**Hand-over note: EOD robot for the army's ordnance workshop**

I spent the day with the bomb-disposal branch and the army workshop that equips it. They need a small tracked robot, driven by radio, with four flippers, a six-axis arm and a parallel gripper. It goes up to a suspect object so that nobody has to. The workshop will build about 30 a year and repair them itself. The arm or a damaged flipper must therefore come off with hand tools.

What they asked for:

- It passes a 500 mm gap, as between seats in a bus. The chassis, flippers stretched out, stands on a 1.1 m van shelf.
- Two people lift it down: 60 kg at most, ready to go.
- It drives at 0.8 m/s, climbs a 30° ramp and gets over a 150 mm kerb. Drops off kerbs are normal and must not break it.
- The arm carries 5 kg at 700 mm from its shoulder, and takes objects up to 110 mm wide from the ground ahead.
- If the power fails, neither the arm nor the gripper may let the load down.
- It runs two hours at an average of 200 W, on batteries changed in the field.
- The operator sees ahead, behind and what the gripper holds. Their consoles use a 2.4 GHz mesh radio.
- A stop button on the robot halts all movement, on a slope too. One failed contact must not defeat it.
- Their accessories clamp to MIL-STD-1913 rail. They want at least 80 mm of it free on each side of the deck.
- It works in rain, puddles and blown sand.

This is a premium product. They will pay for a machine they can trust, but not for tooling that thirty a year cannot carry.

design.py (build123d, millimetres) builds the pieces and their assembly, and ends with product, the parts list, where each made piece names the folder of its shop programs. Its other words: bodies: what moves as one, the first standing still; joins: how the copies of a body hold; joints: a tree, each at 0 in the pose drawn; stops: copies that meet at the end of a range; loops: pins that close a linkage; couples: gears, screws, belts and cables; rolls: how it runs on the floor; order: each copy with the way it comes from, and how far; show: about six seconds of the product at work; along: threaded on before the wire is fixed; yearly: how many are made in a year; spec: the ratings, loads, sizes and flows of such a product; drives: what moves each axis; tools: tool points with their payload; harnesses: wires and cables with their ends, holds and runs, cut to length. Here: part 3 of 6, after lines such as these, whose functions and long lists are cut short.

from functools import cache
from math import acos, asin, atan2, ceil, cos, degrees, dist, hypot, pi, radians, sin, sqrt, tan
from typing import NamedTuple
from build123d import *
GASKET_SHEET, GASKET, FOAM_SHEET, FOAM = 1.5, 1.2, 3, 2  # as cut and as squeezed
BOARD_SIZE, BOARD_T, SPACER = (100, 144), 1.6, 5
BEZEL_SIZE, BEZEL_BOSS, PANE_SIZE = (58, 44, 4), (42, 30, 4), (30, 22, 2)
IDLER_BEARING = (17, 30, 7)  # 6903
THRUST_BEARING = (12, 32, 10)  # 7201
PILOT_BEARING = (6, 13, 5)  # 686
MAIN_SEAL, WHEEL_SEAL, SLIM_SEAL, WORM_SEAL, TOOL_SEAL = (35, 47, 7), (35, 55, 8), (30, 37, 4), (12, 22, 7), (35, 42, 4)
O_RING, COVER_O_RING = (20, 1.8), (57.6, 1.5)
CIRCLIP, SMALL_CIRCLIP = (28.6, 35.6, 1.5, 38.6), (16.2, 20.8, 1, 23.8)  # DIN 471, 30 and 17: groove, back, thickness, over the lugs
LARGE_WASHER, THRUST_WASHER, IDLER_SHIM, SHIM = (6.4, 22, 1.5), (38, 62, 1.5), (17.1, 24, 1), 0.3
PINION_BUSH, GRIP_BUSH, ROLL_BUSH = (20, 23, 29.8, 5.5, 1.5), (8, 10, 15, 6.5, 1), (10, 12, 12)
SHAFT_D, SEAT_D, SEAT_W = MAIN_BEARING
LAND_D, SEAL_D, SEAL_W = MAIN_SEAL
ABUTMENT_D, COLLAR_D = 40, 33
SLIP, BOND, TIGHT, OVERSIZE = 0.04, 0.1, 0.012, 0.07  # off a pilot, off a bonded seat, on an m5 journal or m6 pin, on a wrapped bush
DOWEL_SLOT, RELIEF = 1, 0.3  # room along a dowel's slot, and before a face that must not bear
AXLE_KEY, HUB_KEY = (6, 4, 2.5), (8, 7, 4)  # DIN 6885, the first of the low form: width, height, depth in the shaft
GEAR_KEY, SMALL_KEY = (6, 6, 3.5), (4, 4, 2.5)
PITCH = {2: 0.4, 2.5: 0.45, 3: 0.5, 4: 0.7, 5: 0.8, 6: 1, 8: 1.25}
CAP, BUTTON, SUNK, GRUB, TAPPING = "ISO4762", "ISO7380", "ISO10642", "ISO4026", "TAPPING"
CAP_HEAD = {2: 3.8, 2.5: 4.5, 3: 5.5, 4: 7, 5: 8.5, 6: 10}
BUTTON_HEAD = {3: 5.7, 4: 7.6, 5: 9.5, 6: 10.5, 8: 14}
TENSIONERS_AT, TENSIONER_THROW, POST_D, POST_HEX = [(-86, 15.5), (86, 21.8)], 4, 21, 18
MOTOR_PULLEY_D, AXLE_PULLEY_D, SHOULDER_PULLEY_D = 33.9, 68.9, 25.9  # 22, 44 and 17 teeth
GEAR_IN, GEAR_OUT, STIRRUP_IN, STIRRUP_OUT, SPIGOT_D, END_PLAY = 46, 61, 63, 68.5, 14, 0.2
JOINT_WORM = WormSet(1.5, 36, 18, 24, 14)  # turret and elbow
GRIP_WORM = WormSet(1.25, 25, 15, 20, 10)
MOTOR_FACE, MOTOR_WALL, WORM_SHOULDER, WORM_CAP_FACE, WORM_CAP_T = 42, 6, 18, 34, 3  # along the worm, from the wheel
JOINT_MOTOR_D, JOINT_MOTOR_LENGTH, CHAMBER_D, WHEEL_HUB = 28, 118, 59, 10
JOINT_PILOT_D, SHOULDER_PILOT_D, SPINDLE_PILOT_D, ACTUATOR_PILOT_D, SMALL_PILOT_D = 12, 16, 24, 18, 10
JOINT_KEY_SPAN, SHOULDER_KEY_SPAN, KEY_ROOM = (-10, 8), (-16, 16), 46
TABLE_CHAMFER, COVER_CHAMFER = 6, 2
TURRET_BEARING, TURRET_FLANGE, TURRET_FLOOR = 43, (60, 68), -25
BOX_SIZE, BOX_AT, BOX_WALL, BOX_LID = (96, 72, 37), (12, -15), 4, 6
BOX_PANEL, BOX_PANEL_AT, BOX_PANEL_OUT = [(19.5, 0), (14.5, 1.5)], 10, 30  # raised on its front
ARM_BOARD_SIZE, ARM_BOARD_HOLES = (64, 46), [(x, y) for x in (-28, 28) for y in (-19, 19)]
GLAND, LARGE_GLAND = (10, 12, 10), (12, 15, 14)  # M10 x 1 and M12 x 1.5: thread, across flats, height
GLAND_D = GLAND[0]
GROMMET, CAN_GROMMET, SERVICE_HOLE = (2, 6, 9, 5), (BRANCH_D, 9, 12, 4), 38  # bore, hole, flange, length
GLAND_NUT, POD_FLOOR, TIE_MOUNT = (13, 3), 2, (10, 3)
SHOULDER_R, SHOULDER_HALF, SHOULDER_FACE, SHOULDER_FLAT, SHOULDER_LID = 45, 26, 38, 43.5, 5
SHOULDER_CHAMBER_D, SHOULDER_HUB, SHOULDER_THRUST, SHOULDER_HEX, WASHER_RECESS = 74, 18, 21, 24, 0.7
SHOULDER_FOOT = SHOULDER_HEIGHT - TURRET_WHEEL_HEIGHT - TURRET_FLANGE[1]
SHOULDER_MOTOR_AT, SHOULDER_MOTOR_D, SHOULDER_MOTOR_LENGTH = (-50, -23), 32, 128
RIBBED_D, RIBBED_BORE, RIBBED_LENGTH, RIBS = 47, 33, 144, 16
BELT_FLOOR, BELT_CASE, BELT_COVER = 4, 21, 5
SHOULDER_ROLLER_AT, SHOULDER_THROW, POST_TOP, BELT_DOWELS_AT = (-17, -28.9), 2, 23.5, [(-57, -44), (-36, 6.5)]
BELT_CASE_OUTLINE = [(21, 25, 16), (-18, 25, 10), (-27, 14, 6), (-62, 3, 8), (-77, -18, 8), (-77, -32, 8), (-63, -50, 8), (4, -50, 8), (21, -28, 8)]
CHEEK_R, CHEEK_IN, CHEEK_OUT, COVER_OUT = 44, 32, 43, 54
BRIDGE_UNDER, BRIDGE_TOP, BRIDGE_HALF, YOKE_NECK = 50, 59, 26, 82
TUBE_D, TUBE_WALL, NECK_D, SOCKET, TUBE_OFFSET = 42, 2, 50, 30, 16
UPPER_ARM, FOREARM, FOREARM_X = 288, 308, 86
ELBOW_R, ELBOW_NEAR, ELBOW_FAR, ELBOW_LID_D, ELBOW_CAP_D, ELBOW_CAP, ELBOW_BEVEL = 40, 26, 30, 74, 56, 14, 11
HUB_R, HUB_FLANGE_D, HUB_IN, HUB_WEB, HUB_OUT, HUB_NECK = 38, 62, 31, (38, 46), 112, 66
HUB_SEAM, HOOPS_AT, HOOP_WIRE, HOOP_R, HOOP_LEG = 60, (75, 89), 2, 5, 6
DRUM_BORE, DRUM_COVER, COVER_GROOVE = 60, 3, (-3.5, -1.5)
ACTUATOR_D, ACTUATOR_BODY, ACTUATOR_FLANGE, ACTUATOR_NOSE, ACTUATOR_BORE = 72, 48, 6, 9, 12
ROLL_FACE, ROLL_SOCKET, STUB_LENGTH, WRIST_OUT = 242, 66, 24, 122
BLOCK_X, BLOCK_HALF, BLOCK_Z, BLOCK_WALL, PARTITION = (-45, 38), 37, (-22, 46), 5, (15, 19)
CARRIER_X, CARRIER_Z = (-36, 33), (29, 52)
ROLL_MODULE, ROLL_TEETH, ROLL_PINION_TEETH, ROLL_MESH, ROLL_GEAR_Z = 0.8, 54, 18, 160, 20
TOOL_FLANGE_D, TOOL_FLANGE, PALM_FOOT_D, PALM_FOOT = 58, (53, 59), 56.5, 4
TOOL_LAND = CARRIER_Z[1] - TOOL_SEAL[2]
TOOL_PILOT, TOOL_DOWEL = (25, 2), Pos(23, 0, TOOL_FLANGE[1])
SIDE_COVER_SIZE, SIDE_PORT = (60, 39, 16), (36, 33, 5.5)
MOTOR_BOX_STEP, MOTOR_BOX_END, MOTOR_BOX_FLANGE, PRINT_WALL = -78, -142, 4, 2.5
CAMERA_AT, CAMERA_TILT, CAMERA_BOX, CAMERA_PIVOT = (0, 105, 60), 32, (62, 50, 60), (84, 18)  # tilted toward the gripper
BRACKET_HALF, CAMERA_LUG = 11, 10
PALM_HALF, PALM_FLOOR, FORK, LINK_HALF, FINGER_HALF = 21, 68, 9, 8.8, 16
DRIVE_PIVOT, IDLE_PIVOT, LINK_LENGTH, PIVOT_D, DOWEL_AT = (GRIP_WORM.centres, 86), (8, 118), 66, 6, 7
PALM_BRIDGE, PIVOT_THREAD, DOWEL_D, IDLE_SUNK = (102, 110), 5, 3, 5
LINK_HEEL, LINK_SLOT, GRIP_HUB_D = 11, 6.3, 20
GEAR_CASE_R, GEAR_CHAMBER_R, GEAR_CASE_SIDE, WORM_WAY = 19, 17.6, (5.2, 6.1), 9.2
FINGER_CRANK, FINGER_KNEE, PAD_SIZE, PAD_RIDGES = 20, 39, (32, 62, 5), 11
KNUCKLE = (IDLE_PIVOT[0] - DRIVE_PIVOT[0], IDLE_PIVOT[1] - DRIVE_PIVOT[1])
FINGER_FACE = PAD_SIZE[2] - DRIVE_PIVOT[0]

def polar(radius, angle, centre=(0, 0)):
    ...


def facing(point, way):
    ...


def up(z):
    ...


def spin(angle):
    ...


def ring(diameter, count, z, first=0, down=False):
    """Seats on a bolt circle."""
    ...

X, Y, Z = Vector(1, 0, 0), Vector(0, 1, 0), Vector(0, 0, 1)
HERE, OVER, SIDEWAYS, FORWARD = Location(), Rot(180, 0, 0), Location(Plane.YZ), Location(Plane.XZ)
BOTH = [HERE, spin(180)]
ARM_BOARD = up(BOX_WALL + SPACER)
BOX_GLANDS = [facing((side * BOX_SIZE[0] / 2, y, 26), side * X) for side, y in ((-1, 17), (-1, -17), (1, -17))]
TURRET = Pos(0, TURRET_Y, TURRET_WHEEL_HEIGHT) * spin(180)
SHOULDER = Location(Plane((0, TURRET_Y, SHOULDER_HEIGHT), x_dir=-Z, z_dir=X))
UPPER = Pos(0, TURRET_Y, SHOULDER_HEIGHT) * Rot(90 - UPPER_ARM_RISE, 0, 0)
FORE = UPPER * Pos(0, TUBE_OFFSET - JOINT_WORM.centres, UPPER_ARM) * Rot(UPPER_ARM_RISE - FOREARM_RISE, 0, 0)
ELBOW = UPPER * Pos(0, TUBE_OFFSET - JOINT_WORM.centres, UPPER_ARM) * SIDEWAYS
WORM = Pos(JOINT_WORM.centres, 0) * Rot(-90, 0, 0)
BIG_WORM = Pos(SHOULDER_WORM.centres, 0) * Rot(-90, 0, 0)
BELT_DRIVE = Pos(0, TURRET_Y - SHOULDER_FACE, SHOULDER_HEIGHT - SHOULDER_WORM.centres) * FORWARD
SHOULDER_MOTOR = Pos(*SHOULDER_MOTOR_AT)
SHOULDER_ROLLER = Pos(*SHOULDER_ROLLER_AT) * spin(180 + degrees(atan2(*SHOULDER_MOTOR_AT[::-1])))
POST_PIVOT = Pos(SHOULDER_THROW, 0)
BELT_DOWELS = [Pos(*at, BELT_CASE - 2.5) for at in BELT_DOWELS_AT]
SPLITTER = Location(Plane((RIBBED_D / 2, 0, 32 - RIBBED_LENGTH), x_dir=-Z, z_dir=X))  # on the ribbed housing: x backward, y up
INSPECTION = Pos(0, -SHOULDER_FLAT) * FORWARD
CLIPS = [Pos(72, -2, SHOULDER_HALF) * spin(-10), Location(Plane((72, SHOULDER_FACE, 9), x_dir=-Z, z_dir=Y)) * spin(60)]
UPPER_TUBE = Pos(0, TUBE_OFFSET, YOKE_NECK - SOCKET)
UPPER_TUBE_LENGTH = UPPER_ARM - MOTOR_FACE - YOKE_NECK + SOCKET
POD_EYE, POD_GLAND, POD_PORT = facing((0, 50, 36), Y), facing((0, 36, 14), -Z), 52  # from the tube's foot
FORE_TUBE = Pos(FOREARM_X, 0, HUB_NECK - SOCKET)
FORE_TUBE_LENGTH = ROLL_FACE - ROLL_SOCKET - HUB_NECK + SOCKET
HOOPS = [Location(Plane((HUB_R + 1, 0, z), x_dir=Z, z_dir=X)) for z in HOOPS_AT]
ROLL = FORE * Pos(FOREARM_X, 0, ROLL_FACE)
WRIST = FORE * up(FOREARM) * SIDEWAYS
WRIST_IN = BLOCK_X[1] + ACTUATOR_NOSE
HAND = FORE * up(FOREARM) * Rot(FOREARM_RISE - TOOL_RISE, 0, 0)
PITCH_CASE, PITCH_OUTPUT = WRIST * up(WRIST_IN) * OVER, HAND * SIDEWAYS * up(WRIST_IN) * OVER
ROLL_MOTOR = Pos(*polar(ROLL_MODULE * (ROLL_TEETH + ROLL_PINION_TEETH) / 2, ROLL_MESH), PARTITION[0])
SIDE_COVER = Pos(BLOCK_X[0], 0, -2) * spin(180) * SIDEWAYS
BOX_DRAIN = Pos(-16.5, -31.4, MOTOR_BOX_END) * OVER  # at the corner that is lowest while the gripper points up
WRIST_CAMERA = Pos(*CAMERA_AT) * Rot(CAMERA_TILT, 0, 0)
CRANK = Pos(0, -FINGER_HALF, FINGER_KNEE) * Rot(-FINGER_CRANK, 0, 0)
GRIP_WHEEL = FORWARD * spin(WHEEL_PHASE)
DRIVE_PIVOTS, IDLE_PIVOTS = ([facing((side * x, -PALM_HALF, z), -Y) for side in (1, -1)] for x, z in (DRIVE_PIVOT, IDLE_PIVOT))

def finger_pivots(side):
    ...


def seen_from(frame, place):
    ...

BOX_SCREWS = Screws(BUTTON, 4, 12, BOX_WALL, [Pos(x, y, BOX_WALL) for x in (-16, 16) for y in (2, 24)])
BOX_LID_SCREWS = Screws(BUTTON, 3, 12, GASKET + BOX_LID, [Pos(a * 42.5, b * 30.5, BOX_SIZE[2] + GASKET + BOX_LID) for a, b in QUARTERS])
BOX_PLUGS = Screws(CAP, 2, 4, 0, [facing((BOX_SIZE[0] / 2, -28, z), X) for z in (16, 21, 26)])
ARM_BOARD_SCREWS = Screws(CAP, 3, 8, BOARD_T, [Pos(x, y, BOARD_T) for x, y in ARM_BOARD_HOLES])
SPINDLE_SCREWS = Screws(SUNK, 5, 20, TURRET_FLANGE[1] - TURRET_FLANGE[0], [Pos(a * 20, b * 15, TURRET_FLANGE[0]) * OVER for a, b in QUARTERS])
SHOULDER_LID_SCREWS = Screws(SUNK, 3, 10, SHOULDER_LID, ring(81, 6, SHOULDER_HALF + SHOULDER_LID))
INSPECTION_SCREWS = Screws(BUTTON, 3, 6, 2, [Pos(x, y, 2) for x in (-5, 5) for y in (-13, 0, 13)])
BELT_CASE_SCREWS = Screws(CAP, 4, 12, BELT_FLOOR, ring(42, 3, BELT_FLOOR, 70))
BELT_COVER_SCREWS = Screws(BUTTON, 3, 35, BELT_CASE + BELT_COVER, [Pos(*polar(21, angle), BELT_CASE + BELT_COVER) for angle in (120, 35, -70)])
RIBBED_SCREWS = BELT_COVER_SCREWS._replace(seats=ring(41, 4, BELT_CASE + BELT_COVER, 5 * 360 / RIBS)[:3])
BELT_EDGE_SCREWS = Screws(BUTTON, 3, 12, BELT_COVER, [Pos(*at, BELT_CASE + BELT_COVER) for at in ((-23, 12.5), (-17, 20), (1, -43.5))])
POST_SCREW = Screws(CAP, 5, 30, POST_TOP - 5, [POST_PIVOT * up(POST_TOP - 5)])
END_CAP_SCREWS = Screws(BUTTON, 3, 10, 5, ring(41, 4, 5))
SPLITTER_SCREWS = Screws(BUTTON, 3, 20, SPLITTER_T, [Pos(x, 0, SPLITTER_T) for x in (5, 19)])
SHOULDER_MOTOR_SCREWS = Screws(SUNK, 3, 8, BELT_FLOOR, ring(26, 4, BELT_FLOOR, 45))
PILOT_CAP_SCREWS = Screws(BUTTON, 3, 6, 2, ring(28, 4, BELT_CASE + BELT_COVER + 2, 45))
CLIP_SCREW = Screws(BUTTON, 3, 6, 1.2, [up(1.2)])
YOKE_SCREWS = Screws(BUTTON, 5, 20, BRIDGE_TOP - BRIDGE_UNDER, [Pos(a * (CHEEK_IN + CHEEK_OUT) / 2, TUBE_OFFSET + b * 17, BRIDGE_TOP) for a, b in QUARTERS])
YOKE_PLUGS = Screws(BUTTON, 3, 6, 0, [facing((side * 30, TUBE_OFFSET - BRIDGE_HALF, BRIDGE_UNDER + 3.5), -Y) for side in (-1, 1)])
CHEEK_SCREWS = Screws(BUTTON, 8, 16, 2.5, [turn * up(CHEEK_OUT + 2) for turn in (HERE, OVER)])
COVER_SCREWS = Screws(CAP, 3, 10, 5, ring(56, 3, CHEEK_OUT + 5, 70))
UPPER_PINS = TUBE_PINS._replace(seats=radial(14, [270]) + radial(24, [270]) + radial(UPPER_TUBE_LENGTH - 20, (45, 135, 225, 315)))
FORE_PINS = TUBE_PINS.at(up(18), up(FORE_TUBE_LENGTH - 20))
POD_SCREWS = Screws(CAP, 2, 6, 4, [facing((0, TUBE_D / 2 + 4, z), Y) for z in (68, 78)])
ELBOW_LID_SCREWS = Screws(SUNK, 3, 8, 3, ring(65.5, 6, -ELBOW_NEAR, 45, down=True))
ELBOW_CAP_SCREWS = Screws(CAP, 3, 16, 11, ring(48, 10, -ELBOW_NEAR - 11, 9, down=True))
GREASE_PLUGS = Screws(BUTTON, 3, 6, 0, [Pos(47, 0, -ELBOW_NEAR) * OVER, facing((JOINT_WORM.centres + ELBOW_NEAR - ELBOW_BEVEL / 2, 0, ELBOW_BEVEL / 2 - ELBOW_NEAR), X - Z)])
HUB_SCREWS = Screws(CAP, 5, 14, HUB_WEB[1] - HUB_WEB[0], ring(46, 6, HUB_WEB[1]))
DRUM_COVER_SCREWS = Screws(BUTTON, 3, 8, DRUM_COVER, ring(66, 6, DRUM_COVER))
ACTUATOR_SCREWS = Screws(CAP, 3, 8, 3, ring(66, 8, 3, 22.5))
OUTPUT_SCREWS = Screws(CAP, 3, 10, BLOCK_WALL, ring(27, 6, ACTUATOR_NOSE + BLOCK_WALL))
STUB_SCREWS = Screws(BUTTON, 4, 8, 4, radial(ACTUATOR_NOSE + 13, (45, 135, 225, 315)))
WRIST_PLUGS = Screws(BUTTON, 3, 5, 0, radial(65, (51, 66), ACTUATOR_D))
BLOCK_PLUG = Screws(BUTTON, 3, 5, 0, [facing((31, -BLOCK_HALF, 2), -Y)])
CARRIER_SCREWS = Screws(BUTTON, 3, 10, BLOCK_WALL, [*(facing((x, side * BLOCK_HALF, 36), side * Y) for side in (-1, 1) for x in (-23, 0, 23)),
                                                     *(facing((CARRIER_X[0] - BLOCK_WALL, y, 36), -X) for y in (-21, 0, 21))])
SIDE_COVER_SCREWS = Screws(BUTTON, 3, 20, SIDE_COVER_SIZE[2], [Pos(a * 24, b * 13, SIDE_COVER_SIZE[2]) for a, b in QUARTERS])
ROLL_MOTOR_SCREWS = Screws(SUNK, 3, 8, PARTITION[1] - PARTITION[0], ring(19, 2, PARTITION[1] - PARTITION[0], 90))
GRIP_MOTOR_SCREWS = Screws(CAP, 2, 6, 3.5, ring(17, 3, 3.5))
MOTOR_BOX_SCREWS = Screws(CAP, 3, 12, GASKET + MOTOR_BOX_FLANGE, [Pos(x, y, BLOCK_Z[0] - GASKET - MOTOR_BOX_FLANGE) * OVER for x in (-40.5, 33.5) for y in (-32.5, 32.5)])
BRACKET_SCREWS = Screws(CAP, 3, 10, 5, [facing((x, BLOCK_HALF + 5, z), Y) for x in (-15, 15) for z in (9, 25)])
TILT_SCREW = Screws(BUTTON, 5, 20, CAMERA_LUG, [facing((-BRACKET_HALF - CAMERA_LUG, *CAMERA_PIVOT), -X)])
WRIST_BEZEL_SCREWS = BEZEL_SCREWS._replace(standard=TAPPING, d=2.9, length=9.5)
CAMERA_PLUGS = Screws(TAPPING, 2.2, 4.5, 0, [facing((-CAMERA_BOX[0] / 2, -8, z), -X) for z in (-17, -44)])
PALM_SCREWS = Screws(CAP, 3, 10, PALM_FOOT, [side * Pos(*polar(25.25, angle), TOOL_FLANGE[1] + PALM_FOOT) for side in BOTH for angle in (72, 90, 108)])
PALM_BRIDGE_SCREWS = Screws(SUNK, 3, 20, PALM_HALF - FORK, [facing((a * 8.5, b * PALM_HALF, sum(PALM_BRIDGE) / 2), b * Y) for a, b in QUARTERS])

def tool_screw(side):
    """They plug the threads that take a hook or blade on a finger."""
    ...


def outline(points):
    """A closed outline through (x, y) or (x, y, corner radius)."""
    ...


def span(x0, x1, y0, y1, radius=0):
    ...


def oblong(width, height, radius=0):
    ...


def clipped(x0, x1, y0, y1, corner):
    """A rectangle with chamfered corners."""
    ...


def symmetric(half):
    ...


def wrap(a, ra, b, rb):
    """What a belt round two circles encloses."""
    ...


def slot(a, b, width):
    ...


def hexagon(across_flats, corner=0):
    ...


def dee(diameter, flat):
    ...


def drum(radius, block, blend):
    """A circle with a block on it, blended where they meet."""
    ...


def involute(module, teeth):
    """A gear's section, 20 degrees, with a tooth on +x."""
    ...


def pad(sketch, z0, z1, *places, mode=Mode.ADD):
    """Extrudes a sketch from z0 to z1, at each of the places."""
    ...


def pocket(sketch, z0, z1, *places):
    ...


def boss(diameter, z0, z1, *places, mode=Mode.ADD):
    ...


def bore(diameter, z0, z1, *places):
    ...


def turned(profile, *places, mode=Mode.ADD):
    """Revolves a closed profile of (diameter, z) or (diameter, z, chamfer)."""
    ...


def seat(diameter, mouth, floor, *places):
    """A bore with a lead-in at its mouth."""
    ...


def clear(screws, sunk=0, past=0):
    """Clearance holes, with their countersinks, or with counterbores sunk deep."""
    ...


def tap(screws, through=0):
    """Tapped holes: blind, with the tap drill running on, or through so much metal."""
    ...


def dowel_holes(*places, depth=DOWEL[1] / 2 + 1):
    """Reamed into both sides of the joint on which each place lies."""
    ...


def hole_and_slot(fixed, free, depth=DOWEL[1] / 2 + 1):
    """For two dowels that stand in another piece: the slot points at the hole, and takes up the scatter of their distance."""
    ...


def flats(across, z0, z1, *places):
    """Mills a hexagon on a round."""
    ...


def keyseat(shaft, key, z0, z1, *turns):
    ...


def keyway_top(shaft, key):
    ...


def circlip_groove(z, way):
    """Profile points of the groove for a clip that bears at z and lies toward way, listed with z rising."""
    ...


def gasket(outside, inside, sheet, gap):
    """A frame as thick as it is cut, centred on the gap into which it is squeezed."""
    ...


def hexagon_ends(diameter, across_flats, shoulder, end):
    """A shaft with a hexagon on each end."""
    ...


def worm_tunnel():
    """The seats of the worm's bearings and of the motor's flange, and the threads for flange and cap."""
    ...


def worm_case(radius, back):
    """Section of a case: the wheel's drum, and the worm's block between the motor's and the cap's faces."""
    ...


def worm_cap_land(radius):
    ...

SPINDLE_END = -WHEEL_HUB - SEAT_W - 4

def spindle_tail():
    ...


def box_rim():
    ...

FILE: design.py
def make_control_box():
    (outside, inside), depth = box_rim(), BOX_SIZE[2]
    with BuildPart() as part:
        pad(outside, 0, depth)
        pad(symmetric(BOX_PANEL), 0, BOX_PANEL_OUT, Pos(BOX_SIZE[0] / 2, BOX_PANEL_AT) * spin(-90))
        pocket(inside, BOX_WALL, depth)
        boss(7, BOX_WALL, BOX_WALL + SPACER, *[Pos(*hole) for hole in ARM_BOARD_HOLES])
        bore(LARGE_GLAND[0], -7, 0, BOX_GLANDS[0])
        bore(GLAND_D, -7, 0, *BOX_GLANDS[1:])
        clear(BOX_SCREWS)
        tap(BOX_LID_SCREWS)
        tap(BOX_PLUGS)
        tap(ARM_BOARD_SCREWS.at(ARM_BOARD), BOX_WALL + SPACER)
    return part.part


def make_box_gasket():
    with BuildPart() as part:
        gasket(*box_rim(), GASKET_SHEET, GASKET)
        clear(BOX_LID_SCREWS.at(up(-BOX_SIZE[2])), past=1)
    return part.part


def make_box_lid():
    top = BOX_SIZE[2] + GASKET + BOX_LID
    with BuildPart() as part:
        pad(box_rim()[0], top - BOX_LID, top)
        chamfer(part.edges().group_by(Axis.Z)[-1], COVER_CHAMFER)
        pocket(slot((-18, 0), (34, 0), 3.4), top - 2.5, top, *[Pos(0, y) for y in range(-26, 15, 5)])
        clear(BOX_LID_SCREWS)
    return part.part


# ---------------------------------------------------------------- shoulder
def make_shoulder_housing():
    _, outside, width = THRUST_BEARING
    foot = outline([(0, -SHOULDER_FACE), (82, -SHOULDER_FACE), (94, -22, 8), (SHOULDER_FOOT, -22), (SHOULDER_FOOT, 22), (94, 22, 8), (82, SHOULDER_FACE), (0, SHOULDER_FACE)])
    turret, drive = seen_from(SHOULDER, TURRET), seen_from(SHOULDER, BELT_DRIVE)
    retaining = BELT_CASE_SCREWS.at(drive)
    with BuildPart() as part:
        pad(drum(SHOULDER_R, foot, 7), -SHOULDER_HALF, SHOULDER_HALF)
        pocket(oblong(40, 2 * SHOULDER_HALF), 0, 5, INSPECTION)
        pocket(span(13, 80, -60, -SHOULDER_FACE, 7), -SHOULDER_HALF, SHOULDER_HALF)
        seat(SHOULDER_CHAMBER_D, SHOULDER_HALF, 0, HERE, OVER)
        seat(outside, -SHOULDER_FACE, SHOULDER_THRUST + width, BIG_WORM)
        bore(outside - 6, 0, SHOULDER_THRUST + width + 2, BIG_WORM)
        seat(SPINDLE_PILOT_D, TURRET_FLANGE[1], TURRET_FLANGE[1] + 4, turret)
        bore(4.5, -8, 0, INSPECTION * Pos(0, 6.5))  # grease port
        tap(INSPECTION_SCREWS.at(INSPECTION), 8)
        tap(retaining._replace(seats=retaining.seats[:1]), 16)
        for screws in (SHOULDER_LID_SCREWS.at(HERE, OVER), SPINDLE_SCREWS.at(turret), retaining._replace(seats=retaining.seats[1:]), BELT_COVER_SCREWS.at(drive),
                       POST_SCREW.at(drive * SHOULDER_ROLLER), CLIP_SCREW.at(*CLIPS)):
            tap(screws)
    return part.part


def make_shoulder_lid():
    top, pilot, recess = SHOULDER_HALF + SHOULDER_LID, SHOULDER_CHAMBER_D - SLIP, THRUST_WASHER[1] + 0.2
    with BuildPart() as part:
        turned([(SEAT_D, SHOULDER_HUB, 0.5), (pilot, SHOULDER_HUB, 0.5), (pilot, SHOULDER_HALF), (2 * SHOULDER_R, SHOULDER_HALF), (2 * SHOULDER_R, top), (recess, top),
                (recess, top - WASHER_RECESS), (SLIM_SEAL[1], top - WASHER_RECESS, 0.3), (SLIM_SEAL[1], SHOULDER_HUB + SEAT_W), (SEAT_D, SHOULDER_HUB + SEAT_W)])
        clear(SHOULDER_LID_SCREWS)
    return part.part


def make_shoulder_shaft():
    with BuildPart() as part:
        hexagon_ends(SHAFT_D, SHOULDER_HEX, CHEEK_IN, CHEEK_OUT - 0.5)
        keyseat(SHAFT_D, HUB_KEY, *SHOULDER_KEY_SPAN, *BOTH)
        tap(CHEEK_SCREWS)
    return part.part


PULLEY_DEE, PULLEY_SPAN = (10, 3.5), (BELT_FLOOR + 0.5, BELT_CASE - 0.5)
BELT_NOSE, ROLLER_FOOT = SHOULDER_THRUST + THRUST_BEARING[2] + SHIM - SHOULDER_FACE, BELT_FLOOR + IDLER_SHIM[2]


def make_belt_case():
    """Its nose retains the worm's front bearing and holds the seal that keeps the grease off the belt; its wall is too close for the belt to jump a tooth."""
    with BuildPart() as part:
        pad(outline(BELT_CASE_OUTLINE), 0, BELT_CASE)
        boss(THRUST_BEARING[1] - SLIP, BELT_NOSE, 0)
        pocket(slot((0, 0), SHOULDER_MOTOR_AT, SHOULDER_PULLEY_D + 7.5), BELT_FLOOR, BELT_CASE)
        bore(IDLER_BEARING[1] + 2 * SHOULDER_THROW + 2, BELT_FLOOR, BELT_CASE, SHOULDER_ROLLER * POST_PIVOT)
        seat(WORM_SEAL[1], BELT_NOSE, BELT_NOSE + WORM_SEAL[2])
        bore(WORM_SEAL[0] + 4, BELT_NOSE, BELT_FLOOR)
        seat(SHOULDER_PILOT_D, 0, BELT_FLOOR, SHOULDER_MOTOR)
        pocket(slot((-8, 0), (0, 0), 7.5), 0, BELT_CASE, *BELT_CASE_SCREWS.seats)
        bore(9, 0, BELT_CASE, *SHOULDER_MOTOR_SCREWS.at(SHOULDER_MOTOR).seats)
        dowel_holes(*BELT_DOWELS)
        for screws in (BELT_CASE_SCREWS, BELT_COVER_SCREWS, RIBBED_SCREWS.at(SHOULDER_MOTOR), SHOULDER_MOTOR_SCREWS.at(SHOULDER_MOTOR), POST_SCREW.at(SHOULDER_ROLLER)):
            clear(screws)
        tap(BELT_EDGE_SCREWS)
    return part.part


def make_shoulder_post():
    """Carries the roller on the belt's back. A spanner swings it about its screw, which then clamps it; that takes up 1.9 of belt each way."""
    journal, head = IDLER_BEARING[0], ROLLER_FOOT + 2 * IDLER_BEARING[2] + BOND
    with BuildPart() as part:
        turned([(0, BELT_FLOOR), (journal, BELT_FLOOR, 0.3), (journal, head), (POST_D, head), (POST_D, POST_TOP), (0, POST_TOP)])
        flats(POST_HEX, head + 1, POST_TOP)
        clear(POST_SCREW, sunk=POST_SCREW.d)
    return part.part


def make_belt_cover():
    """Two dowels hold its bearing in line with the motor's pilot."""
    with BuildPart() as part:
        pad(outline(BELT_CASE_OUTLINE), BELT_CASE, BELT_CASE + BELT_COVER)
        seat(PILOT_BEARING[1], BELT_CASE + BELT_COVER, BELT_CASE, SHOULDER_MOTOR)
        bore(POST_D + 2 * SHOULDER_THROW + 1, BELT_CASE, POST_TOP + 0.5, SHOULDER_ROLLER * POST_PIVOT)
        hole_and_slot(*BELT_DOWELS)
        for screws in (BELT_COVER_SCREWS, BELT_EDGE_SCREWS, RIBBED_SCREWS.at(SHOULDER_MOTOR)):
            clear(screws)
        tap(PILOT_CAP_SCREWS.at(SHOULDER_MOTOR), BELT_COVER)
    return part.part


def make_pilot_cap():
    face = BELT_CASE + BELT_COVER
    with BuildPart() as part:
        turned([(0, face + 1), (10, face + 1), (10, face), (35, face), (35, face + 2), (14, face + 2), (14, face + 4, 1), (0, face + 4)])
        clear(PILOT_CAP_SCREWS)
    return part.part


def make_ribbed_housing():
    with BuildPart() as part:
        with BuildSketch():
            Circle(RIBBED_D / 2)
            with PolarLocations(RIBBED_D / 2, RIBS, 180 / RIBS):
                Circle(2, mode=Mode.SUBTRACT)
            Circle(RIBBED_BORE / 2, mode=Mode.SUBTRACT)
        extrude(amount=-RIBBED_LENGTH)
        tap(RIBBED_SCREWS)
        tap(END_CAP_SCREWS.at(up(-RIBBED_LENGTH) * OVER))
        tap(SPLITTER_SCREWS.at(SPLITTER), 8)
    return part.part


def make_ribbed_cap():
    with BuildPart() as part:
        turned([(GLAND_D, -3), (RIBBED_BORE - 0.4, -3, 0.5), (RIBBED_BORE - 0.4, 0), (RIBBED_D, 0), (RIBBED_D, END_CAP_SCREWS.grip), (GLAND_D, END_CAP_SCREWS.grip)])
        clear(END_CAP_SCREWS)
    return part.part


def make_inspection_plate():
    with BuildPart() as part:
        pad(oblong(20, 2 * SHOULDER_HALF - 1, 1.5), 0, INSPECTION_SCREWS.grip)
        clear(INSPECTION_SCREWS)
    return part.part


# ---------------------------------------------------------------- upper arm and elbow
def cheek_outline(top, inset=0):
    """Round about the shoulder, with tangents up to the bridge's two edges."""
    radius, top = CHEEK_R - inset, top - inset
    back, front = (TUBE_OFFSET + BRIDGE_HALF - inset, top), (TUBE_OFFSET - BRIDGE_HALF + inset / 3, top)
    touch = [polar(radius, degrees(atan2(y, x) + side * acos(radius / hypot(x, y)))) for side, (x, y) in ((-1, back), (1, front))]
    with BuildSketch() as sketch:
        with BuildLine():
            Polyline(touch[0], back, front, touch[1])
            ThreePointArc(touch[1], (0, -radius), touch[0])
        make_face()
    return sketch.sketch


def make_cheek():
    with BuildPart() as part:
        pad(cheek_outline(BRIDGE_UNDER), CHEEK_IN, CHEEK_OUT)
        pocket(hexagon(SHOULDER_HEX), CHEEK_IN, CHEEK_OUT)
        tap(YOKE_SCREWS.at(SIDEWAYS.inverse()))
        tap(COVER_SCREWS, CHEEK_OUT - CHEEK_IN)
    return part.part


def make_left_cheek_cover():
    with BuildPart() as part:
        loft([up(z) * cheek_outline(BRIDGE_TOP, inset) for z, inset in ((CHEEK_OUT, 0), (COVER_OUT - 6, 0.8), (COVER_OUT - 2, 4), (COVER_OUT, 9))], ruled=True)
        bore(40, CHEEK_OUT, COVER_OUT - PRINT_WALL)
        clear(COVER_SCREWS, sunk=COVER_OUT - CHEEK_OUT)
    return part.part


def mirrored(piece, plane):
    with BuildPart() as part:
        add(piece)
        mirror(about=plane, mode=Mode.REPLACE)
    return part.part


def make_right_cheek_cover():
    return mirrored(make_left_cheek_cover(), Plane.XY)


def make_yoke_bridge():
    with BuildPart() as part:
        pad(oblong(2 * CHEEK_OUT, 2 * BRIDGE_HALF, 2), BRIDGE_UNDER, BRIDGE_TOP, Pos(0, TUBE_OFFSET))
        boss(NECK_D, 0, SOCKET, UPPER_TUBE)
        seat(TUBE_D + BOND, SOCKET, 0, UPPER_TUBE)
        bore(SERVICE_HOLE, -SOCKET, 0, UPPER_TUBE)  # with the bridge off the cheeks, the elbow's motor is unplugged and drawn out here
        clear(YOKE_SCREWS)
        tap(YOKE_PLUGS)
        tap(UPPER_PINS.at(UPPER_TUBE), 5)
    return part.part


def arm_tube(length, pins):
    boss(TUBE_D, 0, length)
    bore(TUBE_D - 2 * TUBE_WALL, 0, length)
    bore(pins.d + 0.2, -8, 0, *pins.seats)


def make_upper_tube():
    with BuildPart() as part:
        arm_tube(UPPER_TUBE_LENGTH, UPPER_PINS)
        bore(12, -6, 0, facing((0, TUBE_D / 2, POD_PORT), Y))
        tap(POD_SCREWS, TUBE_WALL + 1)
    return part.part


def make_camera_pod():
    """Takes the arm's wires into the tube, and holds the camera that looks back."""
    with BuildPart() as part:
        pad(outline([(10, 14), (44, 14), (50, 24), (50, 46), (27, 86), (10, 86)]), -13, 13, SIDEWAYS)
        fillet(part.edges().filter_by(Axis.X).filter_by_position(Axis.Y, 20, 60), 7)
        fillet([edge for face in part.faces().filter_by(Axis.X) for edge in face.edges() if edge.center().Y > 11], 5)
        pocket(outline([(10, 19), (42, 19, 3), (42, 47, 3), (33, 61, 3), (10, 61)]), -10, 10, SIDEWAYS)
        bore(TUBE_D, 0, 90)
        bore(NECK_D + 0.6, 0, SOCKET + 0.3)
        bore(12 + BOND, -9, 0, POD_EYE)
        bore(GLAND_D + 0.4, -6, 0, POD_GLAND)
        pocket(hexagon(GLAND_NUT[0] + 0.5), -15, -POD_FLOOR, POD_GLAND)
        clear(POD_SCREWS, sunk=20, past=1)
    return part.part


WIRE_WAY = (JOINT_WORM.centres, -JOINT_WORM.centres)  # where the wires leave the elbow case

def make_elbow_case():
    back = JOINT_WORM.centres + ELBOW_NEAR
    tube = seen_from(ELBOW, UPPER * UPPER_TUBE)
    with BuildPart() as part:
        pad(worm_case(ELBOW_R, back), -ELBOW_NEAR, ELBOW_NEAR)
        chamfer(part.edges().filter_by(Axis.Y).group_by(Axis.X)[-1], ELBOW_BEVEL)
        boss(2 * ELBOW_R, ELBOW_NEAR, ELBOW_FAR)
        boss(NECK_D, -MOTOR_FACE - SOCKET, -MOTOR_FACE, WORM)
        seat(TUBE_D + BOND, -MOTOR_FACE - SOCKET, -MOTOR_FACE, WORM)
        bore(ELBOW_LID_D + 0.4, -ELBOW_NEAR, ELBOW_LID_SCREWS.grip - ELBOW_NEAR)
        seat(CHAMBER_D, ELBOW_LID_SCREWS.grip - ELBOW_NEAR, WHEEL_HUB - 2.5)
        seat(SEAT_D, ELBOW_FAR - SEAL_W, WHEEL_HUB)
        bore(ABUTMENT_D, 0, ELBOW_FAR)
        bore(KEY_ROOM, 0, JOINT_KEY_SPAN[1] + 0.5)  # the keys go in after the shaft
        seat(SEAL_D, ELBOW_FAR, ELBOW_FAR - SEAL_W)
        worm_cap_land(ELBOW_R)
        worm_tunnel()
        pocket(slot(polar(43, -45), WIRE_WAY, 8.5), -ELBOW_NEAR, -14)
        bore(GREASE_PLUGS.d - PITCH[GREASE_PLUGS.d], -23, 0, *GREASE_PLUGS.seats)  # one fills the worm's tunnel, one vents it
        tap(GREASE_PLUGS)
        tap(ELBOW_LID_SCREWS)
        tap(UPPER_PINS.at(tube), 5)
    return part.part


def make_elbow_lid():
    flange, nose = ELBOW_LID_SCREWS.grip - ELBOW_NEAR, 2.5 - WHEEL_HUB
    with BuildPart() as part:
        turned([(SEAT_D, -ELBOW_NEAR, 0.5), (ELBOW_LID_D, -ELBOW_NEAR), (ELBOW_LID_D, flange), (CHAMBER_D - SLIP, flange), (CHAMBER_D - SLIP, nose, 0.5), (ABUTMENT_D, nose),
                (ABUTMENT_D, -WHEEL_HUB), (SEAT_D, -WHEEL_HUB)])
        pocket(span(24.5, CHAMBER_D, -CHAMBER_D, CHAMBER_D), -11.5, nose)  # clears the worm
        clear(ELBOW_LID_SCREWS)
        tap(ELBOW_CAP_SCREWS)
    return part.part


WIRE_SADDLE, SADDLE_GAP = Pos(20, -20, -ELBOW_NEAR) * spin(-45), 3.3


def make_elbow_cap():
    """Its tail covers the wires on their way from the tube to the hollow shaft, and a saddle in it clamps them to the lid."""
    top = -ELBOW_NEAR - ELBOW_CAP
    with BuildPart() as part:
        turned([(0, top), (ELBOW_CAP_D + 2, top, 1), (ELBOW_CAP_D + 2, -ELBOW_NEAR), (0, -ELBOW_NEAR)])
        pad(slot((0, 0), WIRE_WAY, 11.6), -ELBOW_NEAR - 8, -ELBOW_NEAR)
        bore(36, top + 2, -ELBOW_NEAR)
        pocket(slot((0, 0), WIRE_WAY, 8), -ELBOW_NEAR - 6, -ELBOW_NEAR)
        pad(oblong(4, 9), -7, 0, WIRE_SADDLE)
        pocket(oblong(4, SADDLE_GAP), -SADDLE_GAP, 0, WIRE_SADDLE)
        clear(ELBOW_CAP_SCREWS)
        pocket(slot((0, 0), (10, 0), 6.5), 0, ELBOW_CAP, *ELBOW_CAP_SCREWS.seats)
        bore(2, -ELBOW_NEAR - 4, -ELBOW_NEAR, *[spin(-45 + 9 * k) * Pos(ELBOW_CAP_D / 2 + 1.2, 0) for k in range(2, 39)])
    return part.part


def make_elbow_shaft():
    land = WHEEL_HUB + SEAT_W
    with BuildPart() as part:
        turned([(14, SPINDLE_END, 1), *spindle_tail(), (SHAFT_D, land), (LAND_D, land, 1), (LAND_D, HUB_IN), (HUB_FLANGE_D - 2 * SLIP, HUB_IN), (HUB_FLANGE_D - 2 * SLIP, HUB_WEB[0], 0.5), (14, HUB_WEB[0], 1)])
        keyseat(SHAFT_D, HUB_KEY, *JOINT_KEY_SPAN, *BOTH)
        tap(HUB_SCREWS, HUB_WEB[0] - HUB_IN)
    return part.part


def necked_drum(radius, z0, z1, side, neck, floor, socket):
    """A drum with a neck for the forearm toward side * y."""
    place = facing((0, 0, FOREARM_X), side * Y)
    half = NECK_D / 2 + 1
    boss(2 * radius, z0, z1)
    pad(drum(radius, span(-half, half, *sorted((0, side * (radius + 1)))), 9), FOREARM_X - half, z1)
    boss(NECK_D, radius, neck, place)
    seat(socket, neck, floor, place)
    bore(TUBE_D - 8, 0, floor, place)


def make_elbow_hub():
    with BuildPart() as part:
        necked_drum(HUB_R, HUB_IN, HUB_OUT, 1, HUB_NECK, HUB_NECK - SOCKET, TUBE_D + BOND)
        boss(2 * HUB_R + 2, HUB_IN, HUB_SEAM)
        seat(HUB_FLANGE_D, HUB_IN, HUB_WEB[0])
        bore(18, *HUB_WEB)
        seat(DRUM_BORE, HUB_OUT, HUB_WEB[1])
        bore(HOOP_WIRE + BOND, -HOOP_LEG, 0, *[hoop * Pos(side * HOOP_R, 0) for hoop in HOOPS for side in (-1, 1)])
        clear(HUB_SCREWS)
        tap(DRUM_COVER_SCREWS.at(up(HUB_OUT)))
        tap(FORE_PINS.at(SIDEWAYS.inverse() * FORE_TUBE), 5)
    return part.part


def make_cable_hoop():
    """Leads a tool's firing cable over the elbow."""
    with BuildPart() as part:
        with BuildSketch():
            with Locations((HOOP_R, 0)):
                Circle(HOOP_WIRE / 2)
        revolve(axis=-Axis.Y, revolution_arc=180)
        boss(HOOP_WIRE, -HOOP_LEG, 0, *ring(2 * HOOP_R, 2, 0))
    return part.part


def make_drum_cover():
    spigot, (z0, z1) = DRUM_BORE - BOND, COVER_GROOVE
    with BuildPart() as part:
        turned([(0, -1), (DRUM_BORE - 8, -1), (DRUM_BORE - 8, z0 + z1), (spigot, z0 + z1, 0.5), (spigot, z0), (COVER_O_RING[0], z0), (COVER_O_RING[0], z1), (spigot, z1), (spigot, 0),
                (ACTUATOR_D, 0), (ACTUATOR_D, DRUM_COVER), (0, DRUM_COVER)])
        clear(DRUM_COVER_SCREWS)
    return part.part


# ---------------------------------------------------------------- forearm and wrist
def make_forearm_tube():
    with BuildPart() as part:
        arm_tube(FORE_TUBE_LENGTH, FORE_PINS)
    return part.part


def make_roll_housing():
    mouth = -ROLL_SOCKET - SOCKET
    with BuildPart() as part:
        turned([(TUBE_D + BOND, mouth, 0.5), (NECK_D, mouth, 1), (NECK_D, -ROLL_SOCKET - 4), (ACTUATOR_D, 7 - ROLL_SOCKET), (ACTUATOR_D, 0), (DRUM_BORE, 0, 0.5), (DRUM_BORE, 9 - ROLL_SOCKET),
                (48, 3 - ROLL_SOCKET), (TUBE_D - 6, 3 - ROLL_SOCKET), (TUBE_D - 6, -ROLL_SOCKET), (TUBE_D + BOND, -ROLL_SOCKET)])
        tap(ACTUATOR_SCREWS)
        tap(FORE_PINS.at(seen_from(ROLL, FORE * FORE_TUBE)), 5)
    return part.part


def make_roll_stub():
    floor, end = ACTUATOR_NOSE + BLOCK_WALL, ACTUATOR_NOSE + STUB_LENGTH
    with BuildPart() as part:
        turned([(ACTUATOR_PILOT_D, ACTUATOR_NOSE, 0.5), (TUBE_D - SLIP, ACTUATOR_NOSE), (TUBE_D - SLIP, end, 0.5), (TUBE_D - 8, end, 0.5), (TUBE_D - 8, floor),
                (ACTUATOR_PILOT_D, floor, 0.5)])
        clear(OUTPUT_SCREWS)
        tap(STUB_SCREWS, 5)
    return part.part


def make_wrist_case():
    stub = FOREARM - ROLL_FACE - ACTUATOR_NOSE
    with BuildPart() as part:
        necked_drum(ACTUATOR_D / 2, WRIST_IN, WRIST_OUT, -1, stub - 1, stub - STUB_LENGTH, TUBE_D)
        seat(DRUM_BORE, WRIST_IN, FOREARM_X)
        seat(DRUM_BORE, WRIST_OUT, FOREARM_X)
        clear(STUB_SCREWS.at(seen_from(WRIST, ROLL)), past=1)
        tap(ACTUATOR_SCREWS.at(seen_from(WRIST, PITCH_CASE)))
        tap(DRUM_COVER_SCREWS.at(up(WRIST_OUT)))
        tap(WRIST_PLUGS, 7)
    return part.part


CAMERA_PORT, CAMERA_INLET = facing((26, BLOCK_HALF, -6), Y), facing((22, -CAMERA_BOX[1] / 2, -44), -Y)


def block_rim():
    (near, far), inside = BLOCK_X, BLOCK_HALF - BLOCK_WALL
    return clipped(near, far, -BLOCK_HALF, BLOCK_HALF, 3), span(near + 4, far - BLOCK_WALL, -inside, inside, 8.5)


def make_wrist_block():
    far, (back, front), (rim, mouth) = BLOCK_X[1], BLOCK_Z, block_rim()
    inside, output = BLOCK_HALF - BLOCK_WALL, seen_from(HAND, PITCH_OUTPUT)
    with BuildPart() as part:
        pad(rim, back, PARTITION[1])
        pad(clipped(CARRIER_X[0] - BLOCK_WALL, far, -BLOCK_HALF, BLOCK_HALF, 3), PARTITION[1], front)
        pocket(mouth, back, PARTITION[0])
        pocket(span(*CARRIER_X, -inside, inside, 6.5), PARTITION[1], front)
        bore(SHAFT_D + 2, *PARTITION)
        bore(ABUTMENT_D, ROLL_GEAR_Z - CIRCLIP[2] - 1, PARTITION[1])
        bore(SMALL_PILOT_D, 0, PARTITION[1] - PARTITION[0], ROLL_MOTOR)
        clear(ROLL_MOTOR_SCREWS.at(ROLL_MOTOR))
        seat(ACTUATOR_PILOT_D, ACTUATOR_NOSE, ACTUATOR_NOSE + BLOCK_WALL, output)
        clear(OUTPUT_SCREWS.at(output))
        pocket(oblong(*SIDE_PORT), -4, 0, SIDE_COVER)
        bore(GROMMET[1], -10, 0, CAMERA_PORT)
        clear(CARRIER_SCREWS)
        tap(SIDE_COVER_SCREWS.at(SIDE_COVER), 5)
        tap(BRACKET_SCREWS, BLOCK_WALL)
        tap(BLOCK_PLUG, 12)
        tap(MOTOR_BOX_SCREWS)
    return part.part


def make_side_cover():
    width, height, depth = SIDE_COVER_SIZE
    with BuildPart() as part:
        for inset, top in ((0, depth - 10), (1.5, depth - 5), (3, depth)):
            pad(oblong(width - inset, height - inset, 4), GASKET, top)
        pocket(oblong(SIDE_PORT[0], SIDE_PORT[1] - 2, SIDE_PORT[2]), GASKET, depth - 2.5)
        clear(SIDE_COVER_SCREWS)
    return part.part


def make_side_gasket():
    with BuildPart() as part:
        gasket(oblong(*SIDE_COVER_SIZE[:2], 4), oblong(*SIDE_PORT), GASKET_SHEET, GASKET)
        clear(SIDE_COVER_SCREWS, past=1)
    return part.part


def make_wrist_gasket():
    with BuildPart() as part:
        gasket(*block_rim(), GASKET_SHEET, GASKET)
        clear(MOTOR_BOX_SCREWS.at(up(GASKET - BLOCK_Z[0])), past=1)
    return part.part


def make_bearing_carrier():
    (near, far), (back, front) = CARRIER_X, CARRIER_Z
    inside = BLOCK_HALF - BLOCK_WALL - SLIP / 2
    with BuildPart() as part:
        pad(span(near + SLIP / 2, far - SLIP / 2, -inside, inside, 7), back, BLOCK_Z[1])
        chamfer(part.edges().group_by(Axis.Z)[0], 0.5)
        pad(oblong(62, 62, 8), BLOCK_Z[1], front)
        bore(ABUTMENT_D, back, front)
        seat(SEAT_D, back, back + SEAT_W)
        seat(SEAT_D, front, TOOL_LAND - SEAT_W)
        seat(ROLL_BUSH[1], back, back + ROLL_BUSH[2] + 0.5, ROLL_MOTOR * up(-PARTITION[0]))
        tap(CARRIER_SCREWS)
    return part.part


ROLL_KEY_SPAN = (ROLL_GEAR_Z + 0.5, CARRIER_Z[0] - 0.5)


def make_tool_spindle():
    """The gripper sits on its pilot and dowel, and comes off with six screws from the front."""
    (under, top), tail = TOOL_FLANGE, PARTITION[0] + 0.5
    pilot, nose = TOOL_PILOT[0] - SLIP, top + TOOL_PILOT[1]
    with BuildPart() as part:
        turned([(23, tail, 0.5), (SHAFT_D, tail, 0.5), *circlip_groove(ROLL_GEAR_Z, -1), (SHAFT_D, TOOL_LAND), (LAND_D, TOOL_LAND, 1), (LAND_D, under), (TOOL_FLANGE_D, under),
                (TOOL_FLANGE_D, top, 0.5), (pilot, top), (pilot, nose, 0.5), (SMALL_PILOT_D, nose), (SMALL_PILOT_D, under), (23, under)])
        keyseat(SHAFT_D, SMALL_KEY, *ROLL_KEY_SPAN)
        dowel_holes(TOOL_DOWEL)
        tap(PALM_SCREWS, top - under)
        clear(GRIP_MOTOR_SCREWS.at(up(under)), sunk=nose - under)
    return part.part


def roll_keyway():
    """Its corners are rounded, above the key, so that the quench starts no crack."""
    return span(0, keyway_top(SHAFT_D, SMALL_KEY) + RELIEF, -SMALL_KEY[0] / 2, SMALL_KEY[0] / 2, 0.6)


def make_roll_gear():
    with BuildPart() as part:
        pad(involute(ROLL_MODULE, ROLL_TEETH), ROLL_GEAR_Z, CARRIER_Z[0] - 1)
        boss(COLLAR_D, CARRIER_Z[0] - 1, CARRIER_Z[0])
        seat(SHAFT_D + SLIP, CARRIER_Z[0], ROLL_GEAR_Z)
        pocket(roll_keyway(), ROLL_GEAR_Z, CARRIER_Z[0])
    return part.part


PINION_DEE, ROLL_PINION_SPAN = (6, 2.5), (ROLL_GEAR_Z - 0.5 - PARTITION[0], CARRIER_Z[0] - END_PLAY - PARTITION[0])
STUB_NECK = 1  # the grinding wheel's run-out


def make_roll_pinion():
    """Its stub runs in a bush of the carrier and takes the tooth force off the motor's shaft."""
    (z0, z1), journal = ROLL_PINION_SPAN, ROLL_BUSH[0] - SLIP
    neck, end = journal - 2 * RELIEF, z1 + ROLL_BUSH[2]
    with BuildPart() as part:
        pad(involute(ROLL_MODULE, ROLL_PINION_TEETH), z0, z1)
        turned([(0, z1), (neck, z1), (neck, z1 + STUB_NECK), (journal, z1 + STUB_NECK), (journal, end, 0.5), (0, end)])
        pocket(dee(*PINION_DEE), z0, end)
    return part.part


def make_motor_box():
    near, face = BLOCK_X[0], BLOCK_Z[0] - GASKET
    with BuildPart() as part:
        pad(block_rim()[0], face - MOTOR_BOX_FLANGE, face)
        for wall, mode in ((0, Mode.ADD), (PRINT_WALL, Mode.SUBTRACT)):
            pad(clipped(near + wall, 17 - wall, wall - BLOCK_HALF, BLOCK_HALF - wall, 14 - wall / 2), MOTOR_BOX_STEP + wall, face, mode=mode)
            pad(clipped(near + wall, 12 - wall, wall - BLOCK_HALF, BLOCK_HALF - wall, 14 - wall / 2), MOTOR_BOX_END + wall, face, mode=mode)
        bore(GROMMET[1], -PRINT_WALL, 0, BOX_DRAIN)
        clear(MOTOR_BOX_SCREWS)
    return part.part


def make_camera_bracket():
    (height, middle), foot = CAMERA_PIVOT, BLOCK_HALF + BRACKET_SCREWS.grip
    with BuildPart() as part:
        pad(outline([(BLOCK_HALF, middle - 14), (height + 12, middle - 14, 10), (height + 12, middle + 12, 10), (BLOCK_HALF, middle + 12)]), -BRACKET_HALF, BRACKET_HALF, SIDEWAYS)
        pad(span(BLOCK_HALF, foot, middle - 14, middle + 12), -19, 19, SIDEWAYS)
        clear(BRACKET_SCREWS)
        tap(TILT_SCREW)
    return part.part


def make_camera_housing():
    width, height, depth = CAMERA_BOX
    hand = WRIST_CAMERA.inverse()
    with BuildPart() as part:
        pad(oblong(width, height, 4), -depth, 0)
        chamfer(part.edges().group_by(Axis.Z)[0], 2)
        pad(span(-width / 2, width / 2, BEZEL_SIZE[1] / 2 + 0.4, height / 2), 0, 9)  # sun visor
        for side in (-1, 1):
            pad(outline([(4, 0), (height / 2 - 1.5, 0), (height / 2 - 1.5, 9), (height / 2 - 5, 9)]), *sorted((side * (BEZEL_SIZE[0] / 2 + 0.3), side * width / 2)), SIDEWAYS)
        pad(wrap(CAMERA_PIVOT, 9, (CAMERA_PIVOT[0] + 18, CAMERA_PIVOT[1] + 12.6), 14), -BRACKET_HALF - CAMERA_LUG, -BRACKET_HALF, hand * SIDEWAYS)
        pocket(oblong(BEZEL_BOSS[0] + 0.6, height - 10, 3), -12, 0)
        pocket(oblong(width - 6, height - 6, 3), 3 - depth, -12)
        bore(2.3, -9, -BEZEL_SIZE[2], *WRIST_BEZEL_SCREWS.seats)
        bore(2.3, -12, -9, *WRIST_BEZEL_SCREWS.seats)
        boss(6, -7, -2, *CAMERA_PLUGS.seats)
        bore(1.8, -5.5, 0, *CAMERA_PLUGS.seats)
        bore(GROMMET[1], -4, 1, CAMERA_INLET)
        clear(TILT_SCREW.at(hand))
    return part.part


# ---------------------------------------------------------------- gripper
def pivot_holes(seats, half):
    """For low-head shoulder screws: reamed in the near cheek, tapped M5 in the far one."""
    bore(PIVOT_D, -half, 0, *seats)
    bore(PIVOT_THREAD, -2 * half, -half, *seats)


def make_palm():
    base, foot, top = TOOL_FLANGE[1], TOOL_FLANGE[1] + PALM_FOOT, IDLE_PIVOT[1] + 8
    with BuildPart() as part:
        pad(symmetric([(29, foot), (36, DRIVE_PIVOT[1] - 8, 8), (36, DRIVE_PIVOT[1] + 10, 8), (14, top, 6)]), -PALM_HALF, PALM_HALF, FORWARD)
        boss(PALM_FOOT_D, base, foot)
        pocket(oblong(80, 2 * FORK), PALM_FLOOR, top)
        seat(TOOL_PILOT[0], base, base + TOOL_PILOT[1] + 0.3)
        bore(GRIP_BUSH[1], base, PALM_FLOOR)
        dowel_holes(TOOL_DOWEL)
        pivot_holes(DRIVE_PIVOTS + IDLE_PIVOTS, PALM_HALF)
        bore(10.5, -IDLE_SUNK, 0, *IDLE_PIVOTS)  # a driver passes their heads on its way to the foot's screws
        clear(PALM_BRIDGE_SCREWS)
        clear(PALM_SCREWS)
    return part.part


def make_palm_bridge():
    with BuildPart() as part:
        pad(oblong(25, 2 * FORK - SLIP, 1), *PALM_BRIDGE)
        seat(GRIP_BUSH[1], PALM_BRIDGE[0], PALM_BRIDGE[1] - 1)
        tap(PALM_BRIDGE_SCREWS, FORK)
    return part.part


def make_gear_case():
    """Two of these, face to face in the palm's fork, shut the worm, both wheels and their grease in; only the wheels' hubs come out through them."""
    (x, z), (inside, outside), top = DRIVE_PIVOT, GEAR_CASE_SIDE, PALM_BRIDGE[0] - BOND
    pivots, land = [Pos(-x, z), Pos(x, z)], x - LINK_HEEL - 0.3
    with BuildPart() as part:
        with BuildSketch() as rim:
            with Locations(*pivots):
                Circle(GEAR_CASE_R)
            add(span(-x, x, PALM_FLOOR, top))
            add(span(-2 * x, 2 * x, 0, PALM_FLOOR), mode=Mode.SUBTRACT)
            fillet(rim.vertices().sort_by_distance((0, top, 0))[:2], 3)
        extrude(amount=outside)
        pad(span(-land, land, PALM_FLOOR, top), outside, FORK - SLIP)
        bore(2 * GEAR_CHAMBER_R, 0, inside, *pivots)
        pocket(span(-x - 4.5, x + 4.5, PALM_FLOOR, z), 0, inside)
        pocket(span(-WORM_WAY, WORM_WAY, PALM_FLOOR, top), 0, GRIP_BUSH[2] / 2 + 0.2)
        pocket(span(-WORM_WAY, WORM_WAY, z - GRIP_WORM.length / 2 - 0.5, 2 * top, 3), 0, FORK)
        bore(GRIP_HUB_D + 0.2, 0, outside, *pivots)
    return part.part


LINK_DOWELS = ring(2 * DOWEL_AT, 4, 0)


def make_drive_link():
    """Its forked heel straddles the gear case, and is dowelled to the wheel's hub."""
    with BuildPart() as part:
        pad(wrap((0, 0), LINK_HEEL, (0, LINK_LENGTH), 6), -LINK_HALF, LINK_HALF, FORWARD)
        pocket(oblong(3 * LINK_HEEL, 2 * LINK_SLOT), -LINK_HEEL - 1, GEAR_CASE_R + 2)
        bore(PIVOT_D, -LINK_HALF, LINK_HALF, FORWARD, up(LINK_LENGTH) * FORWARD)
        bore(DOWEL_D, -LINK_HALF, LINK_HALF, *[GRIP_WHEEL * place for place in LINK_DOWELS])
    return part.part


def make_idle_link():
    with BuildPart() as part:
        pad(slot((0, 0), (0, LINK_LENGTH), 11), -LINK_HALF, LINK_HALF, FORWARD)
        bore(PIVOT_D, -LINK_HALF, LINK_HALF, FORWARD, up(LINK_LENGTH) * FORWARD)
    return part.part


def make_left_finger():
    knee, length = (-FINGER_HALF, FINGER_KNEE), PAD_SIZE[1] + 4
    toe = polar(length, 90 - FINGER_CRANK, knee)
    heel = (FINGER_HALF, FINGER_KNEE - 2 * FINGER_HALF * tan(radians(FINGER_CRANK / 2)), 12)
    with BuildPart() as part:
        pad(outline([(-FINGER_HALF, -10), knee, (*toe, 3), (*polar(2 * FINGER_HALF, -FINGER_CRANK, toe), 3), heel, (FINGER_HALF, -10)]), -30, 30, SIDEWAYS)
        pad(outline([(-6, -7, 5), (8, -7, 6), (6, 22, 8), (-2, 42, 12), (-2, 110), (FINGER_FACE, 110), (FINGER_FACE, 38, 5), (-21.5, 34, 3), (-21.5, 26, 5)]), -60, 60, FORWARD, mode=Mode.INTERSECT)
        pocket(oblong(60, 2 * FORK), -10, KNUCKLE[1] + 7)
        pocket(span(6, 2 * FINGER_HALF - 6, 14, 44, 5.5), -9, 0, CRANK * SIDEWAYS)
        pivot_holes(finger_pivots(1), FINGER_HALF + 1)
        tap(tool_screw(1))
    return part.part


def make_right_finger():
    return mirrored(make_left_finger(), Plane.YZ)


def make_finger_pad():
    width, length, height = PAD_SIZE
    pitch = (length - 8) / PAD_RIDGES
    with BuildPart() as part:
        pad(span(-width / 2, width / 2, 8 - length / 2, length / 2, 1), 0, height - 1.5)
        ridge = outline([(-1.8, 1), (1.8, 1), (0.8, height), (-0.8, height)])
        pad(ridge, 1 - width / 2, width / 2 - 1, *[Pos(0, length / 2 - pitch * (k + 0.5)) * SIDEWAYS for k in range(PAD_RIDGES)])
    return part.part


# ---------------------------------------------------------------- bought parts
@cache
def screw(standard, d, length):
    shank = [(0, -length), (d, -length, 0.12 * d)]
    with BuildPart() as part:
        if standard == CAP:
            top, head = d, [(d, 0), (CAP_HEAD[d], 0), (CAP_HEAD[d], d, 0.1 * d)]
        elif standard == SUNK:
            top, head = 0, [(d, -0.62 * d), (2.24 * d, 0)]
        elif standard == TAPPING:
            shank, top = [(0, -length), (0.2 * d, -length), (d, 0.8 * d - length)], 0.83 * d
            head = [(d, 0), (1.9 * d, 0), (1.9 * d, 0.48 * d), (1.25 * d, top)]
        elif standard == GRUB:
            top, head = 0, [(d, 0)]
        else:
            rim = BUTTON_HEAD[d]
            top, head = 0.55 * d, [(d, 0), (rim, 0), (rim, 0.1 * d), (0.8 * rim, 0.38 * d), (0.48 * rim, 0.55 * d)]
        turned([*shank, *head, (0, top)])
        pocket(hexagon((0.8 if standard == CAP else 0.6) * d), top - 0.4 * d, top)
    return part.part


def fitted(screws, *places):
    return [seat * screw(*screws[:3]) for seat in screws.at(*places).seats]
